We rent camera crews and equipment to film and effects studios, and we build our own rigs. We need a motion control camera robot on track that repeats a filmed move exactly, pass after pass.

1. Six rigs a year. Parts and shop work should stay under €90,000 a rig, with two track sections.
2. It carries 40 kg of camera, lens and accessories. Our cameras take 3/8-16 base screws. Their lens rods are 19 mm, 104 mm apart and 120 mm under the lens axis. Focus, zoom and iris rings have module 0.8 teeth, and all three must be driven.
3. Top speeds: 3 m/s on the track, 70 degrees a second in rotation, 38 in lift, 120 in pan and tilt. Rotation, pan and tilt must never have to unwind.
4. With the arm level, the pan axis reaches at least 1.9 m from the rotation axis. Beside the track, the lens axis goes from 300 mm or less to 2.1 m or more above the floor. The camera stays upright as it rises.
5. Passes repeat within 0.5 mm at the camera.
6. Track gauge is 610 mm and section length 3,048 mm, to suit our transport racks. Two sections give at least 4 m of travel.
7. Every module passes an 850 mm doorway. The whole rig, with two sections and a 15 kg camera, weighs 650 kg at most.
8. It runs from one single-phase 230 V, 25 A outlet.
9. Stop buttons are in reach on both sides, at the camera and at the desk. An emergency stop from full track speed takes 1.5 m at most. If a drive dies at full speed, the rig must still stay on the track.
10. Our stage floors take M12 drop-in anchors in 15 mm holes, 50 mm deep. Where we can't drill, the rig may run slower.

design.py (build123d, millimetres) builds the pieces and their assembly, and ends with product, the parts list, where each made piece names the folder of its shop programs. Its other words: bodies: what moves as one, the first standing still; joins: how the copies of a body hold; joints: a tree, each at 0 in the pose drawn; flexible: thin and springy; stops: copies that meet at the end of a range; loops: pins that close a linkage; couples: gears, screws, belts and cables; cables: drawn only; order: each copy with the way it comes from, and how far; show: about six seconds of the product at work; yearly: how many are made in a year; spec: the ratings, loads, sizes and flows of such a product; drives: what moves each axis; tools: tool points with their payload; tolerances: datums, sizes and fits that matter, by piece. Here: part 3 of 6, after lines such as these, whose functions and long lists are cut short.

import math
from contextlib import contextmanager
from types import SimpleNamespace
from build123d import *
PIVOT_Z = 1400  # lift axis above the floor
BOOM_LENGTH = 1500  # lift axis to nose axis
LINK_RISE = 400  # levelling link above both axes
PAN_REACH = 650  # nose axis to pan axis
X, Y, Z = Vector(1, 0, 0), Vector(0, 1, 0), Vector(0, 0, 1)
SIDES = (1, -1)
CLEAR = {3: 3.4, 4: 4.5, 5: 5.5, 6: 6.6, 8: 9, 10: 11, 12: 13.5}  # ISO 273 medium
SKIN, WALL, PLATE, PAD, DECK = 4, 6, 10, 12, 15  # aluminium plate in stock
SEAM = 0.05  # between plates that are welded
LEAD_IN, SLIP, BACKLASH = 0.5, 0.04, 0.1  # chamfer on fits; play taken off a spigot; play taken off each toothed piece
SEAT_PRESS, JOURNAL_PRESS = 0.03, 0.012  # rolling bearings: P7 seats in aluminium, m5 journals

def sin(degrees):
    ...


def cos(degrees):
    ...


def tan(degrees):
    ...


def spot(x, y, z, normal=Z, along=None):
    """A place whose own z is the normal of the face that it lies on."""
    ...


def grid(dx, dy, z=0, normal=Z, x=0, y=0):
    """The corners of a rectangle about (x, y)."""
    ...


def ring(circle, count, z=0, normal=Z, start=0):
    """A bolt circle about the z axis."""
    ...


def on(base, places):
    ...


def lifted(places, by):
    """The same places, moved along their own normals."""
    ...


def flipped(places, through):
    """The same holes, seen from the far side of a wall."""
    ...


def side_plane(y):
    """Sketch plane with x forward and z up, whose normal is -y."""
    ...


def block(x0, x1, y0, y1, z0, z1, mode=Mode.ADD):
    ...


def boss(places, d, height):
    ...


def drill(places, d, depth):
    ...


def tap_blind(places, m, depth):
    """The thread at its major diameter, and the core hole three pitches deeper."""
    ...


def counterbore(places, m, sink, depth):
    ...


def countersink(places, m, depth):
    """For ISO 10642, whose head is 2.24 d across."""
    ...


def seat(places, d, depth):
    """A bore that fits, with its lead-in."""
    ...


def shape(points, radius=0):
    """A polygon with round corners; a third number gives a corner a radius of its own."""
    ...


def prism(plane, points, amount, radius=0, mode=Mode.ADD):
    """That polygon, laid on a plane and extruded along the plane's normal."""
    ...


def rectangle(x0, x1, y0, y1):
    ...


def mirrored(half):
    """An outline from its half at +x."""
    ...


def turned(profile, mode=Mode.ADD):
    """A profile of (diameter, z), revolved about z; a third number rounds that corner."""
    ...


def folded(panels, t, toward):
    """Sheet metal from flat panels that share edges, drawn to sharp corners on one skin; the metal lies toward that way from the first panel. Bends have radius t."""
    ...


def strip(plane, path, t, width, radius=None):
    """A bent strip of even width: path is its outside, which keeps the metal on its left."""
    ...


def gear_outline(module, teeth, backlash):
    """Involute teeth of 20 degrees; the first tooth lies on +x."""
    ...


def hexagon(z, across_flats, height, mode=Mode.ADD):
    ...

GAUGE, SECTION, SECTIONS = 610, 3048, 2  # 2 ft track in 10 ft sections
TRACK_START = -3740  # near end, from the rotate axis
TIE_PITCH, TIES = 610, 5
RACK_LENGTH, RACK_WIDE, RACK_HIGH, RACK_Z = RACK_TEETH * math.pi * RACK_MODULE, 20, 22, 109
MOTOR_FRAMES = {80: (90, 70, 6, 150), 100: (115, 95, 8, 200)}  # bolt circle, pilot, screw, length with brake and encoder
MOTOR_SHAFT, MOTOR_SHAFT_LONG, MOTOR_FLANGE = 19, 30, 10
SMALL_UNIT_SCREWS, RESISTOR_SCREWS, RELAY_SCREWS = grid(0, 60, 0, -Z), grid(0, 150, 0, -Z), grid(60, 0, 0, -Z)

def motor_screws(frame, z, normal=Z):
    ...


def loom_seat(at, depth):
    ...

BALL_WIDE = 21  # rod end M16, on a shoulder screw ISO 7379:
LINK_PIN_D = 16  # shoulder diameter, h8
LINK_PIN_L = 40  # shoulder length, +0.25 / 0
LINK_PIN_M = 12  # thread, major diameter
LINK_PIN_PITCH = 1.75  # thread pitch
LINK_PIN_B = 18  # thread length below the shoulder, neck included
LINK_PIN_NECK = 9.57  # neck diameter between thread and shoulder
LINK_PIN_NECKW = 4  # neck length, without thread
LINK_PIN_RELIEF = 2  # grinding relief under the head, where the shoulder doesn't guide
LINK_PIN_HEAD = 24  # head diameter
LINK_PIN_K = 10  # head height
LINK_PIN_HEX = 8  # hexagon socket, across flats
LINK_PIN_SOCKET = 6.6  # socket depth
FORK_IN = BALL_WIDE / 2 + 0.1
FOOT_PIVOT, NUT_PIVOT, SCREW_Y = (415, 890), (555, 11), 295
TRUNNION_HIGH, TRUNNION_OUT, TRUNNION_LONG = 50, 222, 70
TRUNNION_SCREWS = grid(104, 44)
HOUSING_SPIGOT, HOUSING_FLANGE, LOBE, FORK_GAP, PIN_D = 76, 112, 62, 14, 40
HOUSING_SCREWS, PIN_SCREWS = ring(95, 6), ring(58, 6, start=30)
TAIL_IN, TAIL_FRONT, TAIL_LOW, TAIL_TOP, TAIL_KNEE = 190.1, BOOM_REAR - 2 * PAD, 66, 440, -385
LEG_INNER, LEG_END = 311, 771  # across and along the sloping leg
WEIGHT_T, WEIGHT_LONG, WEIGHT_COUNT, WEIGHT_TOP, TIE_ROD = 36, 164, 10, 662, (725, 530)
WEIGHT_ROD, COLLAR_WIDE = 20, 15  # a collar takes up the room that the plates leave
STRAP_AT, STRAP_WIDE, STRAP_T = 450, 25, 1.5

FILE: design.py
def make_weight():
    """13 kg, with a hand hole; x down the leg, y outward."""
    end, low = LEG_END - PLATE, LEG_INNER + PLATE
    with BuildPart() as weight:
        prism(Plane.XY, [(end - WEIGHT_LONG, low, 6), (end, low, 6), (end, WEIGHT_TOP, 22), (end - WEIGHT_LONG, WEIGHT_TOP, 22)], WEIGHT_T)
        prism(Plane.XY, rectangle(end - WEIGHT_LONG + 22, end - 22, WEIGHT_TOP - 104, WEIGHT_TOP - 24), WEIGHT_T, 18, Mode.SUBTRACT)
        drill([Pos(*TIE_ROD, WEIGHT_T)], WEIGHT_ROD + 1, WEIGHT_T)
    return weight.part


def make_weight_rod():
    with BuildPart() as rod:
        boss([Pos(0, 0, -TAIL_IN - PAD + 0.5)], WEIGHT_ROD, 2 * (TAIL_IN + PAD) - 1)
        tap_blind([spot(0, 0, s * (TAIL_IN + PAD - 0.5), Z * s) for s in SIDES], 10, 20)
    return rod.part


def make_strap():
    """Round the weights and the end plate, through the side windows."""
    start, half = LEG_END - PLATE - WEIGHT_LONG, TAIL_IN + PAD
    with BuildPart() as strap:
        prism(side_plane(STRAP_AT + STRAP_WIDE / 2), rectangle(start - STRAP_T, LEG_END + STRAP_T, -half - STRAP_T, half + STRAP_T), STRAP_WIDE, STRAP_T)
        prism(side_plane(STRAP_AT + STRAP_WIDE / 2), rectangle(start, LEG_END, -half, half), STRAP_WIDE, mode=Mode.SUBTRACT)
    return strap.part


def make_strap_ratchet():
    start, face = LEG_END - PLATE - WEIGHT_LONG, TAIL_IN + PAD + STRAP_T
    with BuildPart() as ratchet:
        prism(side_plane(STRAP_AT + 24), [(start, face), (start + 115, face), (start + 115, face + 14, 5), (start + 75, face + 42, 16), (start, face + 24, 8)], 48)
        block(start + 12, start + 116, STRAP_AT - 21, STRAP_AT + 21, face + 3, face + 45, Mode.SUBTRACT)
        boss([spot(start + 72, STRAP_AT - 27, face + 20, Y)], 24, 54)  # spool
    return ratchet.part


# ---------------------------------------------------------------- lift actuator: z along the screw from the foot pivot, y away from the boom
SCREW_D, SCREW_LEAD, SCREW_FROM, SCREW_TO, JOURNAL = 32, 10, 68, 990, 25
BALL_SCREW = "ball screw and nut 32 x 10, ground, thread 922 long, 47.1 kN"
BOX_HALF, BOX_BACK, BOX_OPEN, BOX_FROM, BOX_TO = 55, 64, 2, 20, 1010
BLOCK_FACE, FOOT_LOW, END_BLOCK, STOP_RING, FLOAT = -42, -32, 20, 12, 2
GUIDE_D, GUIDES = 12, [(s * 33, 39) for s in SIDES]
NUT_BLOCK, NUT_WAIST, FOOT_HALF = (-32, 45), 36, BOX_HALF - SKIN
CAP_T, CAP_HIGH = 8, 23  # the thrust cap's collar carries the lower stop ring, which the nut meets with the level cradle 34 mm above the floor
# Foot and nut each hang in a fork on their trunnion, on two pins across it: the screw takes no bending from the welded seats, or from their twist under load
FORK_FACE, FORK_BASE, FORK_EAR, FORK_EAR_HALF, FORK_PIN, FORK_PIN_LONG = -59, 13, 11, 16, 12, 20
FORK_BUSH, FORK_BUSH_LONG, BUSH_FLANGE = 14, 9, 1
NUT_SCREWS = [Rot(0, 0, a) * Pos(32.5, 0, 0) for a in (0, 45, 135, 180, 225, 315)]
BOX_SCREWS = [spot(s * BOX_HALF, y, 0, X * s) for s in SIDES for y in (13, 26)]
BOX_SCREW_Z = (45, BOX_TO - END_BLOCK / 2)
CAP_SCREWS, TRUNNION_PIN_SCREWS = ring(68, 4), ring(48, 6)
# From full speed the brake alone stops the nut in 62 mm. The inner two sensors lie 70 mm before the stop rings: past them the amplifier allows a quarter of
# the speed, and shuts the brake if it is more. The outer two are the limits, just past the range and 3 mm before the rings, which they leave 6 J at most.
LIFT_SENSORS = [spot(-BOX_HALF, 36, z, -X) for z in (107, 174, 896, 963)]
THRUST_NIP = 0.4  # the thrust bearings stand so far out of their seat, and the cap bears on them alone
THRUST_BEARING, SCREW_END_BEARING, TRUNNION_BEARING = (25, 52, 30), (25, 47, 12), (30, 62, 23.8)
TRUNNION_PAIR = "double-row angular contact bearing 3206 C3, sealed, 30 x 62 x 23.8"
THRUST_PAIR = "angular contact bearing pair 7205, back to back, 25 x 52 x 30"
TRUNNION_FACE = spot(0, FORK_FACE, 0, -Y)


def screw_length(lift):
    """From the foot pivot to the nut, and the screw's lean from upright."""
    x = NUT_PIVOT[0] * cos(lift) - NUT_PIVOT[1] * sin(lift) - FOOT_PIVOT[0]
    z = NUT_PIVOT[0] * sin(lift) + NUT_PIVOT[1] * cos(lift) + PIVOT_Z - FOOT_PIVOT[1]
    return math.hypot(x, z), math.degrees(math.atan2(x, z))


def box_block(z0, z1, half=BOX_HALF - SKIN, back=BOX_BACK - SKIN):
    prism(Plane.XY.offset(z0), rectangle(-half, half, BLOCK_FACE, back), z1 - z0, 6)


def across(half):
    """Where the fork's pins enter, on both sides."""
    return [spot(s * half, 0, 0, X * s) for s in SIDES]


def fork_set_screws(half):
    return [spot(s * (half + BUSH_FLANGE + FORK_EAR / 2), 0, -FORK_EAR_HALF, -Z) for s in SIDES]


def make_fork(half):
    """For a block of that half width; its base is screwed to a trunnion from inside."""
    inner, outer = half + BUSH_FLANGE, half + BUSH_FLANGE + FORK_EAR
    with BuildPart() as fork:
        prism(side_plane(FORK_FACE), mirrored([(22, -34), (outer, -FORK_EAR_HALF - 4), (outer, FORK_EAR_HALF + 4), (22, 34)]), -FORK_BASE, 4)
        for s in SIDES:
            block(s * inner, s * outer, FORK_FACE + FORK_BASE, FORK_PIN / 2 + 8, -FORK_EAR_HALF, FORK_EAR_HALF)
        seat([TRUNNION_FACE], 25, FORK_BASE)
        countersink(flipped(on(TRUNNION_FACE, TRUNNION_PIN_SCREWS), FORK_BASE), 6, FORK_BASE)
        seat(across(outer), FORK_PIN, FORK_EAR)
        drill(fork_set_screws(half), 5, FORK_EAR_HALF - FORK_PIN / 4)
    return fork.part


def make_fork_bush():
    with BuildPart() as bush:
        bore, press, low = FORK_PIN + SLIP, FORK_BUSH + 0.03, BUSH_FLANGE - FORK_BUSH_LONG
        turned([(bore, low), (press - 0.5, low), (press, low + 0.6), (press, 0), (20, 0), (20, BUSH_FLANGE), (bore, BUSH_FLANGE)])
    return bush.part


def make_actuator_box():
    with BuildPart() as box:
        strip(Plane.XY.offset(BOX_FROM), [(BOX_HALF, BOX_OPEN), (BOX_HALF, BOX_BACK), (-BOX_HALF, BOX_BACK), (-BOX_HALF, BOX_OPEN)], SKIN, BOX_TO - BOX_FROM)
        drill([at for z in BOX_SCREW_Z for at in on(Pos(0, 0, z), BOX_SCREWS)], CLEAR[6], SKIN)
        drill(LIFT_SENSORS, 12.2, SKIN)
    return box.part


def make_actuator_foot():
    """Holds the screw's thrust bearings, the coupling and the motor."""
    top, bottom = Pos(0, 0, SCREW_FROM - THRUST_NIP), spot(0, 0, FOOT_LOW, -Z)
    with BuildPart() as foot:
        box_block(FOOT_LOW, SCREW_FROM - THRUST_NIP)
        drill([top], 46, SCREW_FROM - FOOT_LOW)
        seat([top], THRUST_BEARING[1], THRUST_BEARING[2] - THRUST_NIP)
        seat([bottom], MOTOR_FRAMES[80][1], 4)
        tap_blind(motor_screws(80, FOOT_LOW, -Z), 6, 12)
        tap_blind(on(top, CAP_SCREWS), 5, 10)
        seat([top * Pos(*at) for at in GUIDES], GUIDE_D, 15 - THRUST_NIP)
        tap_blind(lifted(on(Pos(0, 0, BOX_SCREW_Z[0]), BOX_SCREWS), -SKIN), 6, 10)
        seat(across(FOOT_HALF), FORK_BUSH, FORK_BUSH_LONG + 2)
        drill([spot(0, BOX_BACK - SKIN, -15, Y)], 15, 40)  # reaches the coupling's screw
    return foot.part


def make_thrust_cap():
    with BuildPart() as cap:
        turned([(43, 0), (84, 0), (84, CAP_T), (53, CAP_T), (53, CAP_HIGH), (36, CAP_HIGH), (36, 4), (43, 4)])
        countersink(lifted(CAP_SCREWS, CAP_T), 5, CAP_T)
    return cap.part


def make_actuator_head():
    """The far bearing floats in it on a wave spring, so that screw and box can grow apart."""
    under = spot(0, 0, BOX_TO - END_BLOCK, -Z)
    with BuildPart() as head:
        box_block(BOX_TO - END_BLOCK, BOX_TO)
        drill([under], 41, END_BLOCK)
        seat([under], SCREW_END_BEARING[1], SCREW_END_BEARING[2] + FLOAT)
        seat([spot(x, y, BOX_TO - END_BLOCK, -Z) for x, y in GUIDES], GUIDE_D, 12)
        tap_blind(lifted(on(Pos(0, 0, BOX_SCREW_Z[1]), BOX_SCREWS), -SKIN), 6, 10)
    return head.part


def make_actuator_cap():
    with BuildPart() as cap:
        turned([(0, -4), (40, -4), (41.08, -3), (41.08, 0), (52, 0), (52, 4), (36, 14, 12), (0, 16)])
    return cap.part


def make_bearing_spring():
    with BuildPart() as spring:
        turned(rectangle(41.5, 46.5, 0, FLOAT))
    return spring.part


def make_nut_block():
    """Under the nut's screws it is waisted, for the fork."""
    (low, high), half, back = NUT_BLOCK, BOX_HALF - SKIN - 4, BOX_BACK - SKIN - 6
    with BuildPart() as nut:
        box_block(high - 23, high, half, back)
        prism(Plane.XY.offset(low), mirrored([(NUT_WAIST, BLOCK_FACE), (NUT_WAIST, 16, 8.5), (half, 27, 3), (half, back)]), high - 23 - low, 6)
        seat([Pos(0, 0, high)], 50, high - low)
        tap_blind(lifted(NUT_SCREWS, high), 8, 16)
        drill([Pos(x, y, high) for x, y in GUIDES], 16, high - low)
        seat(across(NUT_WAIST), FORK_BUSH, NUT_WAIST - 20)
    return nut.part


def make_guide_bush():
    with BuildPart() as bush:
        turned(rectangle(GUIDE_D + 0.05, 16.035, 0, 25))
    return bush.part


def make_guide_rod():
    with BuildPart() as rod:
        boss([Pos(0, 0, SCREW_FROM - 15)], GUIDE_D, BOX_TO - END_BLOCK + 11.5 - SCREW_FROM + 15)
    return rod.part


def make_lift_screw():
    journal = JOURNAL + JOURNAL_PRESS
    with BuildPart() as screw:
        turned([(0, 2), (20, 2), (20, 22), (JOURNAL, 22), (JOURNAL, 38), (journal, 38), (journal, SCREW_FROM), (SCREW_D, SCREW_FROM), (SCREW_D, SCREW_TO), (journal, SCREW_TO),
                (journal, SCREW_TO + 14), (0, SCREW_TO + 14)])
    return screw.part


def make_lift_nut():
    with BuildPart() as nut:
        turned([(SCREW_D, -78), (50 - SLIP, -78), (50 - SLIP, 0), (80, 0), (80, 12), (SCREW_D, 12)])
        block(-40, 40, -31, 31, -78, 12, Mode.INTERSECT)
        drill(lifted(NUT_SCREWS, 12), CLEAR[8], 12)
    return nut.part


def make_screw_lock_nut():
    with BuildPart() as nut:
        turned([(JOURNAL, 0), (38, 0), (38, 10), (32, 12), (JOURNAL, 12)])
    return nut.part


def make_coupling():
    with BuildPart() as coupling:
        turned([(MOTOR_SHAFT, -22), (40, -22), (40, -8), (34, -8), (34, 6), (40, 6), (40, 20), (20, 20), (20, 0), (MOTOR_SHAFT, 0)])
    return coupling.part


def make_stop_ring():
    with BuildPart() as buffer:
        turned(rectangle(36, 52, 0, STOP_RING))
    return buffer.part


def make_bearing_ring(size, outer, corner=0):
    bore, outside, width = size
    race = bore + 0.32 * (outside - bore)
    with BuildPart() as piece:
        turned(rectangle(race + 0.1, outside, 0, width) if outer else [(bore, 0, corner), (race, 0), (race, width), (bore, width, corner)])
    return piece.part


# A trunnion's z points from the fork that carries it toward the boom's middle.
TRUNNION_FROM = SCREW_Y + FORK_FACE - TRUNNION_OUT
TRUNNION_TO, TRUNNION_JOURNAL = TRUNNION_FROM + TRUNNION_LONG, TRUNNION_BEARING[0] + JOURNAL_PRESS
TRUNNION_FILLET, TRUNNION_SPARE = 1, 1  # at the journal's shoulder; the far seat is so much deeper than its bearing, which thus never bottoms


def make_trunnion():
    end = TRUNNION_TO - 0.3
    with BuildPart() as pin:
        turned([(0, -4), (24 - SLIP, -4), (25 - SLIP, -3.5), (25 - SLIP, 0), (62, 0), (62, 9), (36, 9), (36, TRUNNION_FROM),
                (TRUNNION_JOURNAL, TRUNNION_FROM, TRUNNION_FILLET), (TRUNNION_JOURNAL, end - 1), (TRUNNION_BEARING[0] - 2, end), (0, end)])
        drill(lifted(TRUNNION_PIN_SCREWS, 9), 6, 9)
        tap_blind([Pos(0, 0, end)], 12, 24)
    return pin.part


def make_trunnion_spacer():
    """Carries the end screw's clamp from inner ring to inner ring, past the balls."""
    with BuildPart() as spacer:
        turned(rectangle(TRUNNION_BEARING[0] + 0.2, 38, TRUNNION_FROM + TRUNNION_BEARING[2], TRUNNION_TO - TRUNNION_BEARING[2]))
    return spacer.part


def make_trunnion_block():
    """A pillow block for two bearings, with its base at -y."""
    foot = 20 - TRUNNION_HIGH
    with BuildPart() as pillow:
        prism(Plane.XY.offset(TRUNNION_FROM), mirrored([(63, -TRUNNION_HIGH), (63, foot), (38, foot, 7), (38, 38, 37.5)]), TRUNNION_LONG)
        drill([Pos(0, 0, TRUNNION_TO)], 55, TRUNNION_LONG)
        seat([spot(0, 0, TRUNNION_FROM, -Z)], TRUNNION_BEARING[1] - SEAT_PRESS, TRUNNION_BEARING[2])
        seat([Pos(0, 0, TRUNNION_TO)], TRUNNION_BEARING[1] - SEAT_PRESS, TRUNNION_BEARING[2] + TRUNNION_SPARE)
        drill(TRUNNION_BLOCK_SCREWS, CLEAR[8], 20)
    return pillow.part


TRUNNION_BLOCK_SCREWS = on(spot(0, 20 - TRUNNION_HIGH, TRUNNION_FROM + TRUNNION_LONG / 2, Y), TRUNNION_SCREWS)


# ---------------------------------------------------------------- levelling link: z from the rear pin to the front one
LINK_TUBE, LINK_BORE, LINK_TUBE_FROM, LINK_PLUG_FROM = 60, 56, 110, 44
ROD_END = "spherical rod end, M16 shank, 16 eye, steel on PTFE"


def make_link_tube():
    with BuildPart() as tube:
        turned(rectangle(LINK_BORE, LINK_TUBE, LINK_TUBE_FROM, BOOM_LENGTH - LINK_TUBE_FROM))
    return tube.part


def make_link_plug():
    spigot, end = LINK_BORE - 0.2, LINK_TUBE_FROM + 55
    with BuildPart() as plug:
        turned([(0, LINK_PLUG_FROM), (30, LINK_PLUG_FROM), (30, 80), (LINK_TUBE, 100), (LINK_TUBE, LINK_TUBE_FROM), (spigot, LINK_TUBE_FROM), (spigot, end - 1), (spigot - 2, end), (44, end), (44, 115), (0, 115)])
        tap_blind([spot(0, 0, LINK_PLUG_FROM, -Z)], 16, 32)
    return plug.part


def make_rod_end():
    with BuildPart() as eye:
        boss([spot(0, -7.5, 0, Y)], 42, 15)
        turned([(0, 17), (18, 17), (18, 24), (16, 26), (16, 66), (0, 66)])
        Sphere(14.32, mode=Mode.SUBTRACT)
    return eye.part


def make_rod_end_ball():
    with BuildPart() as ball:
        Sphere(14.29)
        Box(30, BALL_WIDE, 30, mode=Mode.INTERSECT)
        drill([spot(0, BALL_WIDE / 2, 0, Y)], LINK_PIN_D, BALL_WIDE)
    return ball.part


LINK_GRIP = 2 * (FORK_IN + PLATE)

def make_link_pin_screw():
    down = (Align.CENTER, Align.CENTER, Align.MAX)
    with BuildPart() as screw:
        with Locations((0, 0, LINK_PIN_L + LINK_PIN_K)):
            Cylinder(LINK_PIN_HEAD / 2, LINK_PIN_K, align=down)
        chamfer(screw.edges().group_by(Axis.Z)[-1], 0.04 * LINK_PIN_HEAD)
        with BuildSketch(Plane.XY.offset(LINK_PIN_L + LINK_PIN_K)):
            RegularPolygon(LINK_PIN_HEX / 2, 6, major_radius=False)
        extrude(amount=-LINK_PIN_SOCKET, mode=Mode.SUBTRACT)
        with Locations((0, 0, LINK_PIN_L)):
            Cylinder(0.47 * LINK_PIN_D, LINK_PIN_RELIEF, align=down)
        with Locations((0, 0, LINK_PIN_L - LINK_PIN_RELIEF)):
            Cylinder(LINK_PIN_D / 2, LINK_PIN_L - LINK_PIN_RELIEF, align=down)  # the ground shoulder
        chamfer(screw.edges().group_by(Axis.Z)[0], 0.03 * LINK_PIN_D)
        Cylinder(LINK_PIN_NECK / 2, LINK_PIN_NECKW, align=down)
        with Locations((0, 0, -LINK_PIN_NECKW)):
            Cylinder(LINK_PIN_M / 2, LINK_PIN_B - LINK_PIN_NECKW, align=down)  # the thread, at its major diameter
        chamfer(screw.edges().group_by(Axis.Z)[0], 0.6 * LINK_PIN_PITCH)
    return screw.part


# ================================================================ outer arm: x forward from the nose axis, y to its left, z up
ARM_HALF, ARM_REAR, ARM_FRONT, ARM_LOW, ARM_TOP = 160, 45, 176, -25, 560
JIB_FROM, JIB_LOW, JIB_TOP, JIB_HALF = 180, 405, 535, 62
ARM_IN, JIB_END, LUG_TOP = ARM_HALF - SKIN, PAN_REACH - JIB_HALF, 250
ARM_UNDERSIDE = [(150, ARM_LOW), (ARM_FRONT, 1), (ARM_FRONT, 368), (213, JIB_LOW), (JIB_END, JIB_LOW)]
ARM_BACK = [(ARM_REAR, 510), (95, ARM_TOP), (475, ARM_TOP), (500, JIB_TOP), (JIB_END, JIB_TOP)]
PAN_SEAT, JIB_CABLE_Z = 395, 511
ARM_UNITS = [("Head amplifier", -85, 170), ("Brake chopper", 0, 170), ("Camera supply", 85, 170)]
ARM_RIB_LOW, ARM_RIB_END, ARM_RIB_TOE = 300, 300, 15
ARM_SOCKET, ARM_CLIPS = spot(ARM_REAR, -60, 48, -X), [(110, 330), (110, 490), (380, 525), (555, 485)]


def jib_half(x):
    """Half the arm's width over its skin."""
    return ARM_HALF - (ARM_HALF - JIB_HALF) * max(0, x - JIB_FROM) / (JIB_END - JIB_FROM)


def arm_clips():
    """On the left skin, of the upright and of the tapering jib."""
    slope = Vector(ARM_HALF - JIB_HALF, JIB_END - JIB_FROM, 0).normalized()
    return [spot(x, jib_half(x), z, normal, Z.cross(normal)) for x, z in ARM_CLIPS for normal in [slope if x > JIB_FROM else Y]]


def arm_side(s):
    fold = [(JIB_FROM, 372), (JIB_FROM, ARM_TOP)]
    upright = [(ARM_REAR, ARM_LOW), *ARM_UNDERSIDE[:3], *fold, *ARM_BACK[1::-1]]
    jib = [fold[0], *ARM_UNDERSIDE[3:], *ARM_BACK[:1:-1], fold[1]]
    folded([[(x, s * jib_half(x), z) for x, z in panel] for panel in (upright, jib)], SKIN, -Y * s)
    drill([spot(0, s * ARM_HALF, 0, Y * s)], HOUSING_FLANGE + 4, SKIN)


def make_arm_side_left():
    with BuildPart() as side:
        arm_side(1)
        drill(arm_clips(), CLEAR[4], SKIN)
    return side.part


def make_arm_side_right():
    with BuildPart() as side:
        arm_side(-1)
    return side.part


def arm_wrapper(path, toward):
    """A skin between the arm's sides, folded at each point of the path."""
    edge = lambda x, z, s: (x, s * (jib_half(x + SKIN) - SKIN - 3 * SEAM), z)
    panels = []
    for a, b in zip(path, path[1:]):
        kink = [(JIB_FROM - SKIN, a[1])] if a[0] < JIB_FROM - SKIN and b[0] > JIB_FROM else []
        panels.append([*[edge(*p, 1) for p in (a, *kink, b)], *[edge(*p, -1) for p in (b, *kink, a)]])
    folded(panels, SKIN, toward)


def make_arm_front():
    with BuildPart() as front:
        arm_wrapper([(68, ARM_LOW), *ARM_UNDERSIDE], Z)
        countersink([spot(ARM_FRONT, y, z + at.position.Y, X) for _, y, z in ARM_UNITS for at in SMALL_UNIT_SCREWS], 4, SKIN)
    return front.part


def make_arm_top():
    with BuildPart() as top:
        arm_wrapper(ARM_BACK, -Z)
    return top.part


def make_arm_back():
    plane, narrow = Plane.YZ.offset(ARM_REAR), ARM_IN - PAD
    with BuildPart() as back:
        prism(plane, mirrored([(narrow, 4 + ARM_LOW), (narrow, LUG_TOP), (ARM_IN, LUG_TOP), (ARM_IN, 507)]), PLATE)
        prism(plane, rectangle(-122, 122, 90, 290), PLATE, 20, Mode.SUBTRACT)
        loom_seat(ARM_SOCKET, PLATE)
        for s in SIDES:
            prism(plane, rectangle(s * 27, s * 130, 320, 480), PLATE, 12, Mode.SUBTRACT)
    return back.part


def make_arm_rib():
    """Stands behind the link lugs, and hands their pull to the jib's floor and top."""
    back, floor, top = ARM_REAR + PLATE, JIB_LOW + SKIN, ARM_TOP - SKIN
    eaves, ridge, throat = ARM_BACK[0][1], ARM_BACK[1][0], ARM_UNDERSIDE[3][0]
    with BuildPart() as rib:
        prism(side_plane(WALL / 2), [(back, ARM_RIB_LOW), (back + ARM_RIB_TOE, ARM_RIB_LOW), (throat - SKIN, floor), (ARM_RIB_END, floor), (ARM_RIB_END, top),
                                     (ridge + ARM_RIB_TOE, top), (back, eaves - ARM_RIB_TOE)], WALL)
    return rib.part


def make_arm_lug():
    facet, floor = LOBE * tan(22.5), ARM_LOW + SKIN
    with BuildPart() as lug:
        prism(Plane.XY, [(-LOBE, -LOBE, LOBE - 1), (facet, -LOBE, LOBE - 1), (facet + LOBE + floor, floor), (144, floor), (144, 120), (60, LUG_TOP), (ARM_REAR, LUG_TOP),
                         (ARM_REAR, ARM_REAR + LOBE + facet), (-LOBE, facet, LOBE - 1)], -PAD)
        drill([Pos(0, 0, 0)], HOUSING_SPIGOT, PAD)
        drill(HOUSING_SCREWS, 6, PAD)
    return lug.part


def make_link_lug():
    with BuildPart() as lug:
        prism(Plane.XZ, [(ARM_REAR, LINK_RISE - 50), (ARM_REAR, LINK_RISE + 50), (-24, LINK_RISE + 15, 23), (-24, LINK_RISE - 15, 23)], -PLATE)
        drill([spot(0, PLATE, LINK_RISE, Y)], LINK_PIN_D, PLATE)
    return lug.part


# ---------------------------------------------------------------- pan and tilt joint: z from the reducer's seat toward its output
MODULE_HALF, MODULE_BACK, HUB_FACE, HUB_PILOT, COVER_END, COVER_WALL = JIB_HALF, -72, 45, 30, -152, 2.5
MODULE_SCREW_X, MODULE_SCREW_Z, MODULE_MIDDLE = 36, 16, -42
MODULE_SCREWS = [spot(a * MODULE_SCREW_X, MODULE_HALF, MODULE_MIDDLE + b * MODULE_SCREW_Z, Y) for a in SIDES for b in SIDES]
PAN_HOUSING_SCREWS = [spot(s * 45, MODULE_HALF, z, Y) for s in SIDES for z in (-24, -66)]
# Hollow strain wave units with their own output bearings. Head and camera hang from the pan one alone, which is a size larger; its motor end lies further back by as much as it is longer.
HEAD_RATIO = 100
TILT_UNIT = SimpleNamespace(name="strain wave reducer 25, hollow unit with output bearing and seals, 100 to 1, 67 N m", outside=115, flange=9, body=90, depth=27.5, output=76, face=21, input=42, end=-33.5,
                            bore=29, m=4, screws=ring(102, 12, 9), output_screws=ring(57, 12, 21), input_screws=ring(35.5, 6, -33.5, -Z), longer=0)
PAN_UNIT = SimpleNamespace(name="strain wave reducer 32, hollow unit with output bearing for 580 N m and seals, 100 to 1, 137 N m", outside=147, flange=11, body=115, depth=32.5, output=97, face=25, input=54, end=-39.5,
                           bore=36, m=5, screws=ring(132, 12, 11), output_screws=ring(72, 12, 25), input_screws=ring(45, 6, -39.5, -Z), longer=6)
HEAD_MOTOR = "frameless brushless motor 85 x 13, 48 V, 1.4 N m, peak 4.5 N m, with Hall sensors"
STACK_FROM, STACK_TO, ROTOR_BORE, SHAFT_BORE, SHAFT_NECK, SHAFT_FLANGE, BRAKE_END, BRIDGE_TOP = -45, -58, 53, 23, 28, 25, -92, -112
HEAD_BRAKE, CAPSULE = "spring-applied hollow brake 66, 24 V 10 W, 1.5 N m", "platter slip ring in a 90 x 29 capsule, two platters, 6 ways of 15 A, 24 signal ways, HD video"
BRAKE_SCREWS, BRIDGE_SCREWS, COVER_SCREWS = ring(58, 3, MODULE_BACK, -Z, 30), grid(100, 0, MODULE_BACK, -Z), grid(106, 106, MODULE_BACK, -Z)
ENCODER_SCREWS, CAPSULE_SCREWS = grid(54, 0, BRIDGE_TOP, -Z), ring(35, 3, BRIDGE_TOP, Z, 30)
HUB_SCREWS, PAN_HUB_SCREWS, LEAD_HOLE, COVER_HOLE_Z = grid(76, 44), ring(94, 8, start=22.5), (0, 37), PAN_SEAT + PAN_UNIT.longer - JIB_CABLE_Z
TUBE_SEAT, TUBE_HEAD, TUBE_SEAT_FROM, TUBE_SHOULDER, TUBE_BORE, TUBE_SOCKET, RING_SEAT, RING_Z = 22, 24, 17, 42, 16, 17, 20, BRIDGE_TOP + 6
# Should the pan reducer's output ever let go, the hub's lip drops 1 mm onto the catch ring's.
PAN_HUB, HUB_LIP, HUB_LIP_Z, CATCH_TOP, CATCH_PLAY = 108, 118, 29, 36, 1


def make_jib_end():
    half = JIB_HALF - SKIN
    with BuildPart() as end:
        block(JIB_END - PAD, JIB_END, -half, half, JIB_LOW + SKIN, JIB_TOP - SKIN)
        drill([spot(JIB_END, at.position.X, PAN_SEAT - at.position.Z, X) for at in PAN_HOUSING_SCREWS], CLEAR[8], PAD)
        drill([spot(JIB_END, 0, JIB_CABLE_Z - PAN_UNIT.longer, X)], 32, PAD)
    return end.part


def joint_housing(unit):
    """The seats of reducer and stator, and the holes of the motor end."""
    top, back = [Pos(0, 0, 0)], Pos(0, 0, -unit.longer)
    prism(Plane.XY, rectangle(-MODULE_HALF, MODULE_HALF, -MODULE_HALF, MODULE_HALF), MODULE_BACK - unit.longer, 5)
    seat(top, unit.body, unit.depth + 1)
    drill(top, 85, unit.longer - STACK_TO)
    drill(top, 81, unit.longer + 66)
    drill(top, 44, unit.longer - MODULE_BACK)
    drill([back * spot(*LEAD_HOLE, MODULE_BACK, -Z)], 6.5, 12)
    tap_blind(lifted(unit.screws, -unit.flange), unit.m, unit.flange)
    tap_blind(on(back, [*BRIDGE_SCREWS, *COVER_SCREWS]), 4, 10)
    drill(on(back, BRAKE_SCREWS), 3, 6)


def make_tilt_housing():
    with BuildPart() as housing:
        joint_housing(TILT_UNIT)
        tap_blind([*MODULE_SCREWS, *on(Rot(0, 0, 180), MODULE_SCREWS)], 8, 15)
    return housing.part


def make_pan_housing():
    """Its flange passes under the jib."""
    half = PAN_UNIT.outside / 2 - 1
    with BuildPart() as housing:
        prism(Plane.XY, rectangle(-half, half, -half, half), PAN_SEAT - JIB_LOW + 1, 40)
        joint_housing(PAN_UNIT)
        tap_blind(PAN_HOUSING_SCREWS, 8, 15)
    return housing.part


def make_reducer_case(unit):
    body, rim = unit.body - SLIP, unit.face - 1
    with BuildPart() as case:
        turned([(unit.input + 0.1, -unit.depth), (body, -unit.depth), (body, 0), (unit.outside, 0), (unit.outside, unit.flange), (unit.body, unit.flange), (unit.body, rim),
                (unit.output + 0.1, rim), (unit.output + 0.1, 0), (unit.input + 0.1, 0)])
        drill(unit.screws, CLEAR[unit.m], unit.flange)
    return case.part


def make_reducer_output(unit):
    with BuildPart() as output:
        turned(rectangle(unit.bore, unit.output, 0.1, unit.face))
        drill(unit.output_screws, unit.m, 9)
    return output.part


def make_reducer_input(unit):
    with BuildPart() as generator:
        turned(rectangle(unit.bore, unit.input, unit.end, 0))
        drill(unit.input_screws, unit.m - 1, 7)
    return generator.part


def make_head_stator():
    with BuildPart() as stator:
        turned([(63, STACK_TO), (65, STACK_TO), (65, STACK_TO - 5), (80, STACK_TO - 5), (80, STACK_TO), (85 - SLIP, STACK_TO), (85 - SLIP, STACK_FROM), (80, STACK_FROM),
                (80, STACK_FROM + 5), (65, STACK_FROM + 5), (65, STACK_FROM), (63, STACK_FROM)])
    return stator.part


def make_head_rotor():
    with BuildPart() as rotor:
        turned(rectangle(ROTOR_BORE, 61.8, STACK_TO, STACK_FROM))
    return rotor.part


def make_rotor_shaft(unit):
    """Its z is that of the motor end."""
    face, neck, pilot, rotor, end = unit.end + unit.longer, SHAFT_NECK - SLIP, unit.bore - SLIP, ROTOR_BORE - SLIP, BRIDGE_TOP + 8
    back = face - SHAFT_FLANGE
    with BuildPart() as shaft:
        turned([(SHAFT_BORE, end), (neck - 1, end), (neck, end + LEAD_IN), (neck, back), (rotor - 1, back), (rotor, back + LEAD_IN), (rotor, STACK_FROM), (ROTOR_BORE + 4, STACK_FROM), (ROTOR_BORE + 4, face),
                (pilot, face), (pilot, face + 2.5), (pilot - 1, face + 3), (SHAFT_BORE, face + 3)])
        drill(on(Pos(0, 0, unit.longer), lifted(unit.input_screws, SHAFT_FLANGE)), CLEAR[unit.m - 1], SHAFT_FLANGE)
    return shaft.part


BRAKE_SET_SCREW = spot(19, 0, BRAKE_END - 3.5, X)


def make_head_brake():
    with BuildPart() as body:
        turned(rectangle(38.1, 66, BRAKE_END, MODULE_BACK))
        drill(lifted(BRAKE_SCREWS, MODULE_BACK - BRAKE_END), CLEAR[3], MODULE_BACK - BRAKE_END)
    return body.part


def make_brake_hub():
    with BuildPart() as hub:
        turned(rectangle(SHAFT_NECK, 38, BRAKE_END - 7, MODULE_BACK - 1))
        drill([BRAKE_SET_SCREW], 4, 6)
    return hub.part


def make_encoder_ring():
    with BuildPart() as disc:
        turned(rectangle(SHAFT_NECK, 44, BRIDGE_TOP + 8, BRAKE_END - 7))
    return disc.part


def make_output_ring():
    """On the cable tube, which turns with the hub: it tells the joint's own angle at power-up."""
    with BuildPart() as disc:
        turned(rectangle(RING_SEAT, 40, RING_Z - 2, RING_Z))
    return disc.part


def make_encoder_head():
    with BuildPart() as head:
        turned(rectangle(42, 62, BRIDGE_TOP, BRIDGE_TOP + 7))
        drill(ENCODER_SCREWS, 3, 7)
    return head.part


def make_joint_bridge():
    half = [(56, MODULE_BACK), (38, MODULE_BACK), (38, BRIDGE_TOP)]
    with BuildPart() as bridge:
        strip(side_plane(22), mirrored(half), 2, 44)
        for s in SIDES:
            chamfer(bridge.edges().filter_by(Axis.Z).group_by(Axis.X)[-(s > 0)], 10)
        drill(lifted(BRIDGE_SCREWS, 2), CLEAR[4], 2)
        drill(lifted(ENCODER_SCREWS, 2), CLEAR[3], 2)
        drill(CAPSULE_SCREWS, CLEAR[3], 2)
        drill([Pos(0, 0, BRIDGE_TOP)], 22, 2)
    return bridge.part


def make_capsule_body():
    """Its rings lie on four faces, each 28 mm wide."""
    with BuildPart() as body:
        turned([(17, BRIDGE_TOP - 2), (42, BRIDGE_TOP - 2), (42, BRIDGE_TOP - 6), (90, BRIDGE_TOP - 6), (90, BRIDGE_TOP - 35), (0, BRIDGE_TOP - 35), (0, BRIDGE_TOP - 32), (17, BRIDGE_TOP - 32)])
        drill(lifted(CAPSULE_SCREWS, -2), 3, 6)
    return body.part


def make_capsule_rotor():
    with BuildPart() as rotor:
        turned(rectangle(0, 16.9, BRIDGE_TOP - 31.9, BRIDGE_TOP + 14))
    return rotor.part


def make_cable_tube():
    """Turned all over in one setting. It is pressed into the hub up to its head, and the output ring lies against its shoulder."""
    press, ring_seat, end, top = TUBE_SEAT + 0.04, RING_SEAT - SLIP, BRIDGE_TOP + 2, TUBE_SHOULDER + 3
    with BuildPart() as tube:
        turned([(TUBE_SOCKET, end), (ring_seat - 0.6, end), (ring_seat, end + 0.3), (ring_seat, RING_Z), (TUBE_SEAT - 1, RING_Z), (TUBE_SEAT - 1, TUBE_SEAT_FROM), (press, TUBE_SEAT_FROM + 2),
                (press, TUBE_SHOULDER), (TUBE_HEAD, TUBE_SHOULDER), (TUBE_HEAD, top), (TUBE_BORE, top), (TUBE_BORE, end + 13), (TUBE_SOCKET, end + 13)])
    return tube.part


def joint_hub(unit, rim, holes):
    """rim is its outside, from the reducer's face up; the cable tube's seat runs through the lower pilot, up to a shoulder below the upper one."""
    pilot, spigot, top = HUB_PILOT - SLIP, unit.bore - SLIP, HUB_FACE + 4
    low, shoulder = TUBE_SEAT_FROM - unit.longer, TUBE_SHOULDER - unit.longer
    turned([(TUBE_SEAT, low), (spigot - 1, low), (spigot, low + LEAD_IN), (spigot, unit.face), *rim, (pilot, HUB_FACE), (pilot, top - LEAD_IN), (pilot - 1, top),
            (TUBE_HEAD + 1, top), (TUBE_HEAD + 1, shoulder), (TUBE_SEAT, shoulder)])
    counterbore(lifted(unit.output_screws, HUB_FACE - unit.face), unit.m, HUB_FACE - unit.face - 13, HUB_FACE - unit.face)
    tap_blind(lifted(holes, HUB_FACE), 6, 15)


def make_tilt_hub():
    with BuildPart() as hub:
        joint_hub(TILT_UNIT, [(109, TILT_UNIT.face), (110, TILT_UNIT.face + 0.5), (110, HUB_FACE - 0.5), (109, HUB_FACE)], HUB_SCREWS)
    return hub.part


def make_pan_hub():
    with BuildPart() as hub:
        joint_hub(PAN_UNIT, [(HUB_LIP, PAN_UNIT.face), (HUB_LIP, HUB_LIP_Z), (PAN_HUB, HUB_LIP_Z), (PAN_HUB, HUB_FACE - 0.5), (PAN_HUB - 1, HUB_FACE)], PAN_HUB_SCREWS)
    return hub.part


def make_catch_ring():
    room, lip, low = HUB_LIP + 2 * CATCH_PLAY, PAN_HUB + 2 * CATCH_PLAY, PAN_UNIT.flange
    with BuildPart() as catch:
        turned([(room, low), (PAN_UNIT.outside, low), (PAN_UNIT.outside, CATCH_TOP - 1), (PAN_UNIT.outside - 2, CATCH_TOP), (lip, CATCH_TOP), (lip, HUB_LIP_Z + CATCH_PLAY), (room, HUB_LIP_Z + CATCH_PLAY)])
        drill(lifted(PAN_UNIT.screws, CATCH_TOP - low), CLEAR[PAN_UNIT.m], CATCH_TOP - low)
    return catch.part


def joint_cover(length):
    """A round or oval can on a square flange, with its screws at the bottom of wells."""
    high, wide = MODULE_BACK - COVER_END, 2 * MODULE_HALF
    outline = lambda inset: shape(rectangle(inset - length / 2, length / 2 - inset, inset - MODULE_HALF, MODULE_HALF - inset), MODULE_HALF - inset - 0.5)
    can = extrude(Pos(0, 0, MODULE_BACK) * outline(0), amount=high, dir=-Z, mode=Mode.PRIVATE)
    add(can.fillet(8, can.edges().group_by(Axis.Z)[0]))
    prism(Plane.XY.offset(MODULE_BACK), rectangle(-MODULE_HALF, MODULE_HALF, -MODULE_HALF, MODULE_HALF), -4, 5)
    room = extrude(Pos(0, 0, MODULE_BACK - 4) * outline(COVER_WALL), amount=high - 4 - COVER_WALL, dir=-Z, mode=Mode.PRIVATE)
    room = room.fillet(8 - COVER_WALL, room.edges().group_by(Axis.Z)[0])
    add(room.cut(*[at * Solid.make_cylinder(7.5, high) for at in COVER_SCREWS]), mode=Mode.SUBTRACT)
    drill([Pos(0, 0, MODULE_BACK)], wide - 2 * COVER_WALL - 1, 4)
    drill(lifted(COVER_SCREWS, high), 8.5, high - 4)
    drill(lifted(COVER_SCREWS, 4), CLEAR[4], 4)
    drill([spot(0, MODULE_HALF, COVER_HOLE_Z, Y)], 26, 8)


def make_pan_cover():
    with BuildPart() as cover:
        joint_cover(2 * MODULE_HALF)
    return cover.part


def make_tilt_cover():
    with BuildPart() as cover:
        joint_cover(200)
    return cover.part


# ================================================================ head: x along the lens, y to its left, z up from the nose axis
TUBE_X, LARGE_TUBE, SMALL_TUBE, TUBE_WALL, CLAMP_SCREW_X, SLIT = 85, 38, 30, 3, 52, 2
CLAMP_SIZE = {LARGE_TUBE: (240, 56, 30), SMALL_TUBE: (232, 46, 24)}
PAN_PLATE_Z, PAN_CLAMP_Y = PAN_SEAT - HUB_FACE - PAD, 135
TOP_TUBE_Z, YOKE_Y, YOKE_TOP, YOKE_LOW = PAN_PLATE_Z - CLAMP_SIZE[LARGE_TUBE][1] / 2, 305, 335, -235
TILT_SEAT = -YOKE_Y - MODULE_MIDDLE
SWING_Y, SWING_TOP, SWING_LOW, PLATFORM_Z = (TILT_SEAT + HUB_FACE + PAD + 23, 243), 180, -192, -175  # from the tilt axis
CRADLE_CLAMP_Z, CAMERA_CLAMP_Y, CAMERA_Z = 43, 70, PLATFORM_Z + 23 + PAD
TILT_BEARING, IDLER_HALF = (20, 42, 12), 30
CAMERA_SCREWS = [spot(x, 0, CAMERA_Z, -Z) for x in (-45, 20)]  # 3/8-16 UNC
CAMERA_SCREW_LONG, CAMERA_SOCKET = PAD + 5, 9  # the screws stand 5 above the plate, as ISO 1222 asks
LENS_ROD, LENS_ROD_Y, LENS_ROD_Z, ROD_BRACKET_X = 19, 52, -120, 110  # 19 mm studio rods: 104 apart and 120 under the lens axis
LENS_MODULE, LENS_RING_TEETH, LENS_MOTOR_TEETH = 0.8, 140, 40
LENS_AXES = {"iris": (165, 1, 45), "zoom": (215, -1, 80), "focus": (265, 1, 150)}  # ring along the lens, side of its motor, half its range
LENS_CENTRES, LENS_DIP = LENS_MODULE * (LENS_RING_TEETH + LENS_MOTOR_TEETH) / 2, 30
LENS_ARM = Vector(LENS_ROD_Y - LENS_CENTRES * cos(LENS_DIP), LENS_ROD_Z + LENS_CENTRES * sin(LENS_DIP))
CAMERA, LENS_MOTOR = "35 mm film camera with magazine and zoom lens", "lens gear motor 48 V 2 N m, with encoder, built-in driver, looped bus sockets and 19 mm rod clamp"


def clamp_screws(tube):
    """Across the slits, from the -y edge, as seen at the floors of their counterbores."""
    return [spot(s * (TUBE_X + tube / 2 + 7), -16, 0, -Y) for s in SIDES]


def twin_clamp(tube, window):
    """Grips two tubes. Its +y edge is tapped for a plate, or for a second clamp across it."""
    long, wide, thick = CLAMP_SIZE[tube]
    prism(Plane.XY.offset(-thick / 2), rectangle(-long / 2, long / 2, -wide / 2, wide / 2), thick, 3)
    seat([Pos(s * TUBE_X, 0, thick / 2) for s in SIDES], tube + 0.1, thick)
    prism(Plane.XY.offset(-thick / 2), rectangle(-window, window, 8 - wide / 2, wide / 2 - 8), thick, 8, Mode.SUBTRACT)
    drill(grid(2 * CLAMP_SCREW_X, 0, thick / 2), CLEAR[6], thick)
    tap_blind([spot(s * CLAMP_SCREW_X, wide / 2, 0, Y) for s in SIDES], 6, 15)
    counterbore(lifted(clamp_screws(tube), wide / 2 - 16), 6, wide / 2 - 16, wide / 2)
    tap_blind(lifted(clamp_screws(tube), -16), 6, 18)
    for s in SIDES:
        block(s * TUBE_X, s * long / 2, -SLIT / 2, SLIT / 2, -thick / 2, thick / 2, Mode.SUBTRACT)


def make_large_clamp():
    with BuildPart() as clamp:
        twin_clamp(LARGE_TUBE, 26)
        drill(grid(2 * MODULE_SCREW_X, 2 * MODULE_SCREW_Z, 15), CLEAR[8], 30)
    return clamp.part


def make_small_clamp():
    with BuildPart() as clamp:
        twin_clamp(SMALL_TUBE, 43)
    return clamp.part


LEVER_STUD, LEVER_LONG = 40, 63


def make_clamping_lever():
    """Its seat lies on z = 0, and its handle points along +x."""
    with BuildPart() as lever:
        turned([(0, -LEVER_STUD), (5, -LEVER_STUD), (6, 0.5 - LEVER_STUD), (6, 0), (13, 0), (13, 6), (18.5, 6), (16.5, 26, 1.5), (0, 26)])
        prism(side_plane(5), [(0, 13), (20, 18, 10), (LEVER_LONG, 31, 3), (LEVER_LONG, 39, 3), (20, 27, 10), (0, 23)], 10)
    return lever.part


def head_tube(d, start, end):
    turned(rectangle(d - 2 * TUBE_WALL, d, start, end))


def make_tube_plug(d):
    ribs = d - 2 * TUBE_WALL + 0.04
    with BuildPart() as plug:
        turned([(0, 0), (ribs - 5, 0), (ribs - 5, -12), (ribs - 2, -12), (ribs, -10), (ribs, 0), (d - 0.5, 0), (d - 0.5, 1.5), (d - 4, 3), (0, 3)])
    return plug.part


def make_top_tube():
    with BuildPart() as tube:
        head_tube(LARGE_TUBE, CLAMP_SIZE[LARGE_TUBE][1] / 2 - YOKE_Y, YOKE_Y - CLAMP_SIZE[SMALL_TUBE][1] / 2)
    return tube.part


def make_drive_tube():
    with BuildPart() as tube:
        head_tube(LARGE_TUBE, YOKE_LOW, YOKE_TOP)
    return tube.part


def make_idler_tube():
    with BuildPart() as tube:
        head_tube(SMALL_TUBE, YOKE_LOW, YOKE_TOP)
    return tube.part


def make_swing_tube():
    with BuildPart() as tube:
        head_tube(SMALL_TUBE, SWING_LOW, SWING_TOP)
    return tube.part


def make_platform_tube():
    with BuildPart() as tube:
        head_tube(SMALL_TUBE, SWING_Y[0] + 23, SWING_Y[1] - 23)
    return tube.part


STOP_BOX, STOP_BOX_SCREWS = CLAMP_SIZE[LARGE_TUBE][1], grid(2 * CLAMP_SCREW_X, 0, 0, -Z)
STOP_BOX_FACE = spot(0, -STOP_BOX / 2, STOP_BOX / 2, -Y)


def make_stop_box():
    """Stands on the yoke's corner above the tilt drive, for the head's stop button."""
    with BuildPart() as box:
        prism(side_plane(STOP_BOX / 2), rectangle(-60, 60, 0, STOP_BOX), STOP_BOX, 4)
        drill([STOP_BOX_FACE], 22, STOP_BOX - 2)
        drill(STOP_BOX_SCREWS, 6, 14)
    return box.part


PAN_PLATE_SCREWS, CRADLE_SCREWS = grid(2 * CLAMP_SCREW_X, 2 * PAN_CLAMP_Y, PAD), grid(2 * CLAMP_SCREW_X, 2 * CRADLE_CLAMP_Z, 0, -Z)
CAMERA_PLATE_SCREWS, ROD_BRACKET_SCREWS = grid(2 * CLAMP_SCREW_X, 2 * CAMERA_CLAMP_Y, CAMERA_Z), grid(0, 50, CAMERA_Z, x=ROD_BRACKET_X)

TILT_AMPLIFIER = spot(0, 85, 0, -Z, Y)  # under the pan plate, between the tubes


def make_pan_plate():
    with BuildPart() as plate:
        prism(Plane.XY, rectangle(-118, 118, -PAN_CLAMP_Y - 15, PAN_CLAMP_Y + 15), PAD, 8)
        seat([Pos(0, 0, PAD)], HUB_PILOT, PAD)
        drill([*lifted(PAN_HUB_SCREWS, PAD), *PAN_PLATE_SCREWS], CLEAR[6], PAD)
        drill(lifted(on(TILT_AMPLIFIER, SMALL_UNIT_SCREWS), PAD), CLEAR[4], PAD)
    return plate.part


def make_cradle_plate():
    """Its z points from the tilt hub, or the idler, toward the camera."""
    with BuildPart() as plate:
        prism(Plane.XY, rectangle(-70, 70, -58, 58), PAD, 8)
        seat([spot(0, 0, 0, -Z)], HUB_PILOT, PAD)
        drill(lifted(HUB_SCREWS, PAD), CLEAR[6], PAD)
        countersink(CRADLE_SCREWS, 6, PAD)
    return plate.part


IDLER_GAP, AXLE_JOURNAL = YOKE_Y - SWING_Y[1] - 2 * 23 - PAD, TILT_BEARING[0] + JOURNAL_PRESS


def make_tilt_axle():
    press, end = HUB_PILOT + 0.05, -IDLER_GAP - TILT_BEARING[2]
    with BuildPart() as axle:
        turned([(0, end), (19, end), (AXLE_JOURNAL, end + LEAD_IN), (AXLE_JOURNAL, -IDLER_GAP), (26, -IDLER_GAP), (26, -2), (36, -2), (36, 0), (press, 0), (press, PAD - 1), (press - 2, PAD), (0, PAD)])
    return axle.part


IDLER_SCREWS = [spot(a * CLAMP_SCREW_X, b * IDLER_HALF, -23, Y * b) for a in SIDES for b in SIDES]


def make_idler_block():
    with BuildPart() as idler:
        prism(Plane.XY, rectangle(-65, 65, -IDLER_HALF, IDLER_HALF), -46, 3)
        seat([Pos(0, 0, 0)], TILT_BEARING[1] - SEAT_PRESS, TILT_BEARING[2])
        drill([Pos(0, 0, 0)], 36, 18)
        tap_blind(IDLER_SCREWS, 6, 14)
    return idler.part


def make_camera_plate():
    with BuildPart() as plate:
        prism(Plane.XY.offset(CAMERA_Z), rectangle(-150, 130, -CAMERA_CLAMP_Y - 15, CAMERA_CLAMP_Y + 15), -PAD, 8)
        countersink(CAMERA_PLATE_SCREWS, 6, PAD)
        drill(ROD_BRACKET_SCREWS, 6, PAD)
        drill(lifted(CAMERA_SCREWS, PAD), 10.2, PAD)
    return plate.part


ROD_SET_SCREWS = grid(0, 2 * LENS_ROD_Y, LENS_ROD_Z + LENS_ROD / 2 + 8, x=ROD_BRACKET_X)


def make_rod_bracket():
    top = ROD_SET_SCREWS[0].position.Z
    with BuildPart() as bracket:
        prism(Plane.XY.offset(CAMERA_Z), rectangle(ROD_BRACKET_X - 10, ROD_BRACKET_X + 10, -70, 70), top - CAMERA_Z, 3)
        seat([spot(ROD_BRACKET_X + 10, s * LENS_ROD_Y, LENS_ROD_Z, X) for s in SIDES], LENS_ROD, 20)
        counterbore(lifted(ROD_BRACKET_SCREWS, top - CAMERA_Z), 6, top - CAMERA_Z - 24, top - CAMERA_Z)
        drill(ROD_SET_SCREWS, 6, 10)
    return bracket.part


def make_lens_rod():
    with BuildPart() as rod:
        turned(rectangle(16, LENS_ROD - SLIP, 0, 190))
    return rod.part


def make_camera_screw():
    with BuildPart() as screw:
        turned([(0, -CAMERA_SCREW_LONG), (9.525, -CAMERA_SCREW_LONG), (9.525, 0), (19, 0), (19, 5), (0, 5)])
        hexagon(5, 6, -3.5, Mode.SUBTRACT)
    return screw.part


EYEPIECE = spot(-130, 130, -72, (-cos(30), 0, -sin(30)), Y)


def make_camera():
    with BuildPart() as camera:
        prism(side_plane(70), [(-130, CAMERA_Z, 4), (95, CAMERA_Z, 4), (95, 75), (0, 75), (-130, -20)], 140, 18)
        magazine = extrude(side_plane(45) * Pos(-165, 95) * Rot(0, 0, -40) * shape(rectangle(-140, 140, -105, 105), 104), amount=90, dir=-Y, mode=Mode.PRIVATE)
        add(magazine.fillet(14, [e for e in magazine.edges() if abs(e.center().Y) > 44]))
        boss([spot(-185, s * 45, 112, Y * s) for s in SIDES], 150, 4)  # doors over the rolls
        boss([spot(x, 49, z, Y) for x, z in ((-185, 160), (-160, 65))], 24, 8)  # their latches
        boss([spot(-70, 70, -45, Y)], 30, 8)  # latch of the film gate's door
        boss([spot(95, 0, 0, X)], 100 - SLIP, 205)  # lens barrel
        boss([spot(55, 70, 35, Y)], 56, 86)  # viewfinder elbow
        boss([EYEPIECE * Rot(180, 0, 0)], 42, 205)
        prism(side_plane(-70), rectangle(-40, 85, -30, 60), 55, 8)  # video assist
        drill([Pos(300, 0, 0) * Rot(0, 90, 0)], 88, 10)
        drill(CAMERA_SCREWS, 9.525, CAMERA_SOCKET)
    return camera.part


def make_eyecup():
    with BuildPart() as cup:
        turned([(20, 0), (50, 0), (74, 14), (74, 24), (62, 28), (34, 20)])
    return cup.part


def make_lens_ring():
    with BuildPart() as gear:
        extrude(Pos(0, 0, -6) * gear_outline(LENS_MODULE, LENS_RING_TEETH, BACKLASH / 2), amount=12, dir=Z)
        drill([Pos(0, 0, 6)], 100.02, 12)
    return gear.part


def make_lens_motor():
    """Its gear turns about z, and the rod lies parallel to that, at +x."""
    rod = LENS_ARM.length
    with BuildPart() as case:
        prism(Plane.XY.offset(-8), rectangle(-14, rod + 17, -14, 14), -30, 12)
        drill([Pos(rod, 0, -8)], LENS_ROD, 30)
        block(rod, rod + 17, -0.8, 0.8, -38, -8, Mode.SUBTRACT)
        drill([Pos(0, 0, -8)], 8.06, 20)
    return case.part


def make_lens_motor_gear():
    with BuildPart() as gear:
        extrude(Pos(0, 0, -4) * gear_outline(LENS_MODULE, LENS_MOTOR_TEETH, BACKLASH / 2), amount=8, dir=Z)
        turned([(0, -27.9), (8, -27.9), (8, -7.9), (14, -7.9), (14, -4), (0, -4)])
    return gear.part

# ================================================================ where each copy goes, and in which order
PLACES, BODIES, JOINS, ORDER, FRAMES = {}, {}, [], [[]], {}
SCREW_NAMES = {"cap": "Cap screw", "button": "Button screw", "countersunk": "Countersunk screw", "bright": "Stainless screw", "set": "Set screw"}


class Bench:
    """Puts copies on one body, with places and directions in one frame."""

    def __init__(self, body, frame=Location()):
        self.body, self.frame = body, frame

    def to(self, body=None, frame=Location()):
        return Bench(body or self.body, self.frame * frame)

    def point(self, x=0, y=0, z=0):
        return [round(v, 3) for v in (self.frame * Pos(x, y, z)).position]

    def way(self, direction):
        return [round(v, 6) for v in (self.frame * Pos(direction)).position - self.frame.position]

    def copy(self, piece, at=Location()):
        PLACES.setdefault(piece, []).append(self.frame * at)
        BODIES.setdefault(self.body, []).append(name := f"{piece}-{len(PLACES[piece])}")
        FRAMES[name] = self.to(frame=at)
        return name

    def step(self, names, way=Z, travel=60, **words):
        ORDER[-1].append({"put": list(names), "from": self.way(way), "travel": travel, **words})
        return list(names)

    def put(self, piece, places=Location(), way=None, travel=60, **words):
        """Copies of one piece; each comes along its own z unless a way is given."""
        names, steps = [], {}
        for at in places if isinstance(places, list) else [places]:
            names.append(self.copy(piece, at))
            steps.setdefault(tuple(round(v, 6) for v in way or (at * Pos(Z)).position - at.position), []).append(names[-1])
        for direction, together in steps.items():
            self.step(together, Vector(direction), travel, **words)
        return names if isinstance(places, list) else names[0]

    def reach_in(self, piece, places, travel, via):
        """Copies that come in by way of some points, and last along their own z."""
        for at in places:
            lead_in([self.copy(piece, at)], (self.frame * at).position, (self.frame * at * Pos(0, 0, travel)).position, *via)

    def screws(self, m, length, places, head="cap", via=None, spare=2):
        """Short screws stretch too little to keep their preload, and are locked."""
        name = f"{SCREW_NAMES[head]} M{m}x{length}" + ", thread lock" * (length <= 2 * m)
        return self.reach_in(name, places, length + spare, via) if via else self.put(name, places, travel=length + spare)

    def unit(self, parts, at=Location(), way=Z, travel=60):
        """The parts of one bought unit, as (piece, body) or (piece, body, its turn about z)."""
        return self.step([self.to(body).copy(piece, at * Rot(0, 0, sum(turn))) for piece, body, *turn in parts], way, travel)

    @contextmanager
    def group(self, name, way=Z, travel=300, lowered=0):
        """What is put inside is built aside, and then goes in as one; it may first be lowered by so much."""
        ORDER.append([])
        yield
        steps = ORDER.pop()
        ORDER[-1].append({"group": name, "steps": steps})
        if lowered:
            lead_in(["@" + name], self.point(), self.point(*way * travel), self.point(*way * travel + Z * lowered))
        else:
            self.step(["@" + name], way, travel)


def lead_in(names, *stations):
    """The stations run from the place of these copies outward."""
    stations = [Vector(at) for at in stations]
    ORDER[-1].append({"put": names, "path": [[round(v, 3) for v in b - a] for a, b in zip(stations, stations[1:])]})


def join(kind, first, *others):
    JOINS.extend([first, other, kind] for other in others)
    return first


def weld(first, *others):
    return join("weld", first, *others)


def meshed(angle, toward, teeth, mate_teeth):
    """The turn of a gear whose mate, turned by angle, sees it in the direction toward."""
    return toward + 180 + 180 / teeth - (angle - toward) * mate_teeth / teeth


def copies(piece, solid):
    return [at * solid for at in PLACES[piece]]


track = Bench("track")
TRACK_END = TRACK_START + SECTIONS * SECTION
SECTION_MIDDLES = [TRACK_START + (k + 0.5) * SECTION for k in range(SECTIONS)]
TRACK_JOINT = (TRACK_START + TRACK_END) / 2
RACK_MIDDLES = [TRACK_JOINT + s * RACK_LENGTH / 2 for s in (-1, 1)]
TIE_PLACES = [middle + (k - TIES // 2) * TIE_PITCH for middle in RACK_MIDDLES for k in range(TIES)]
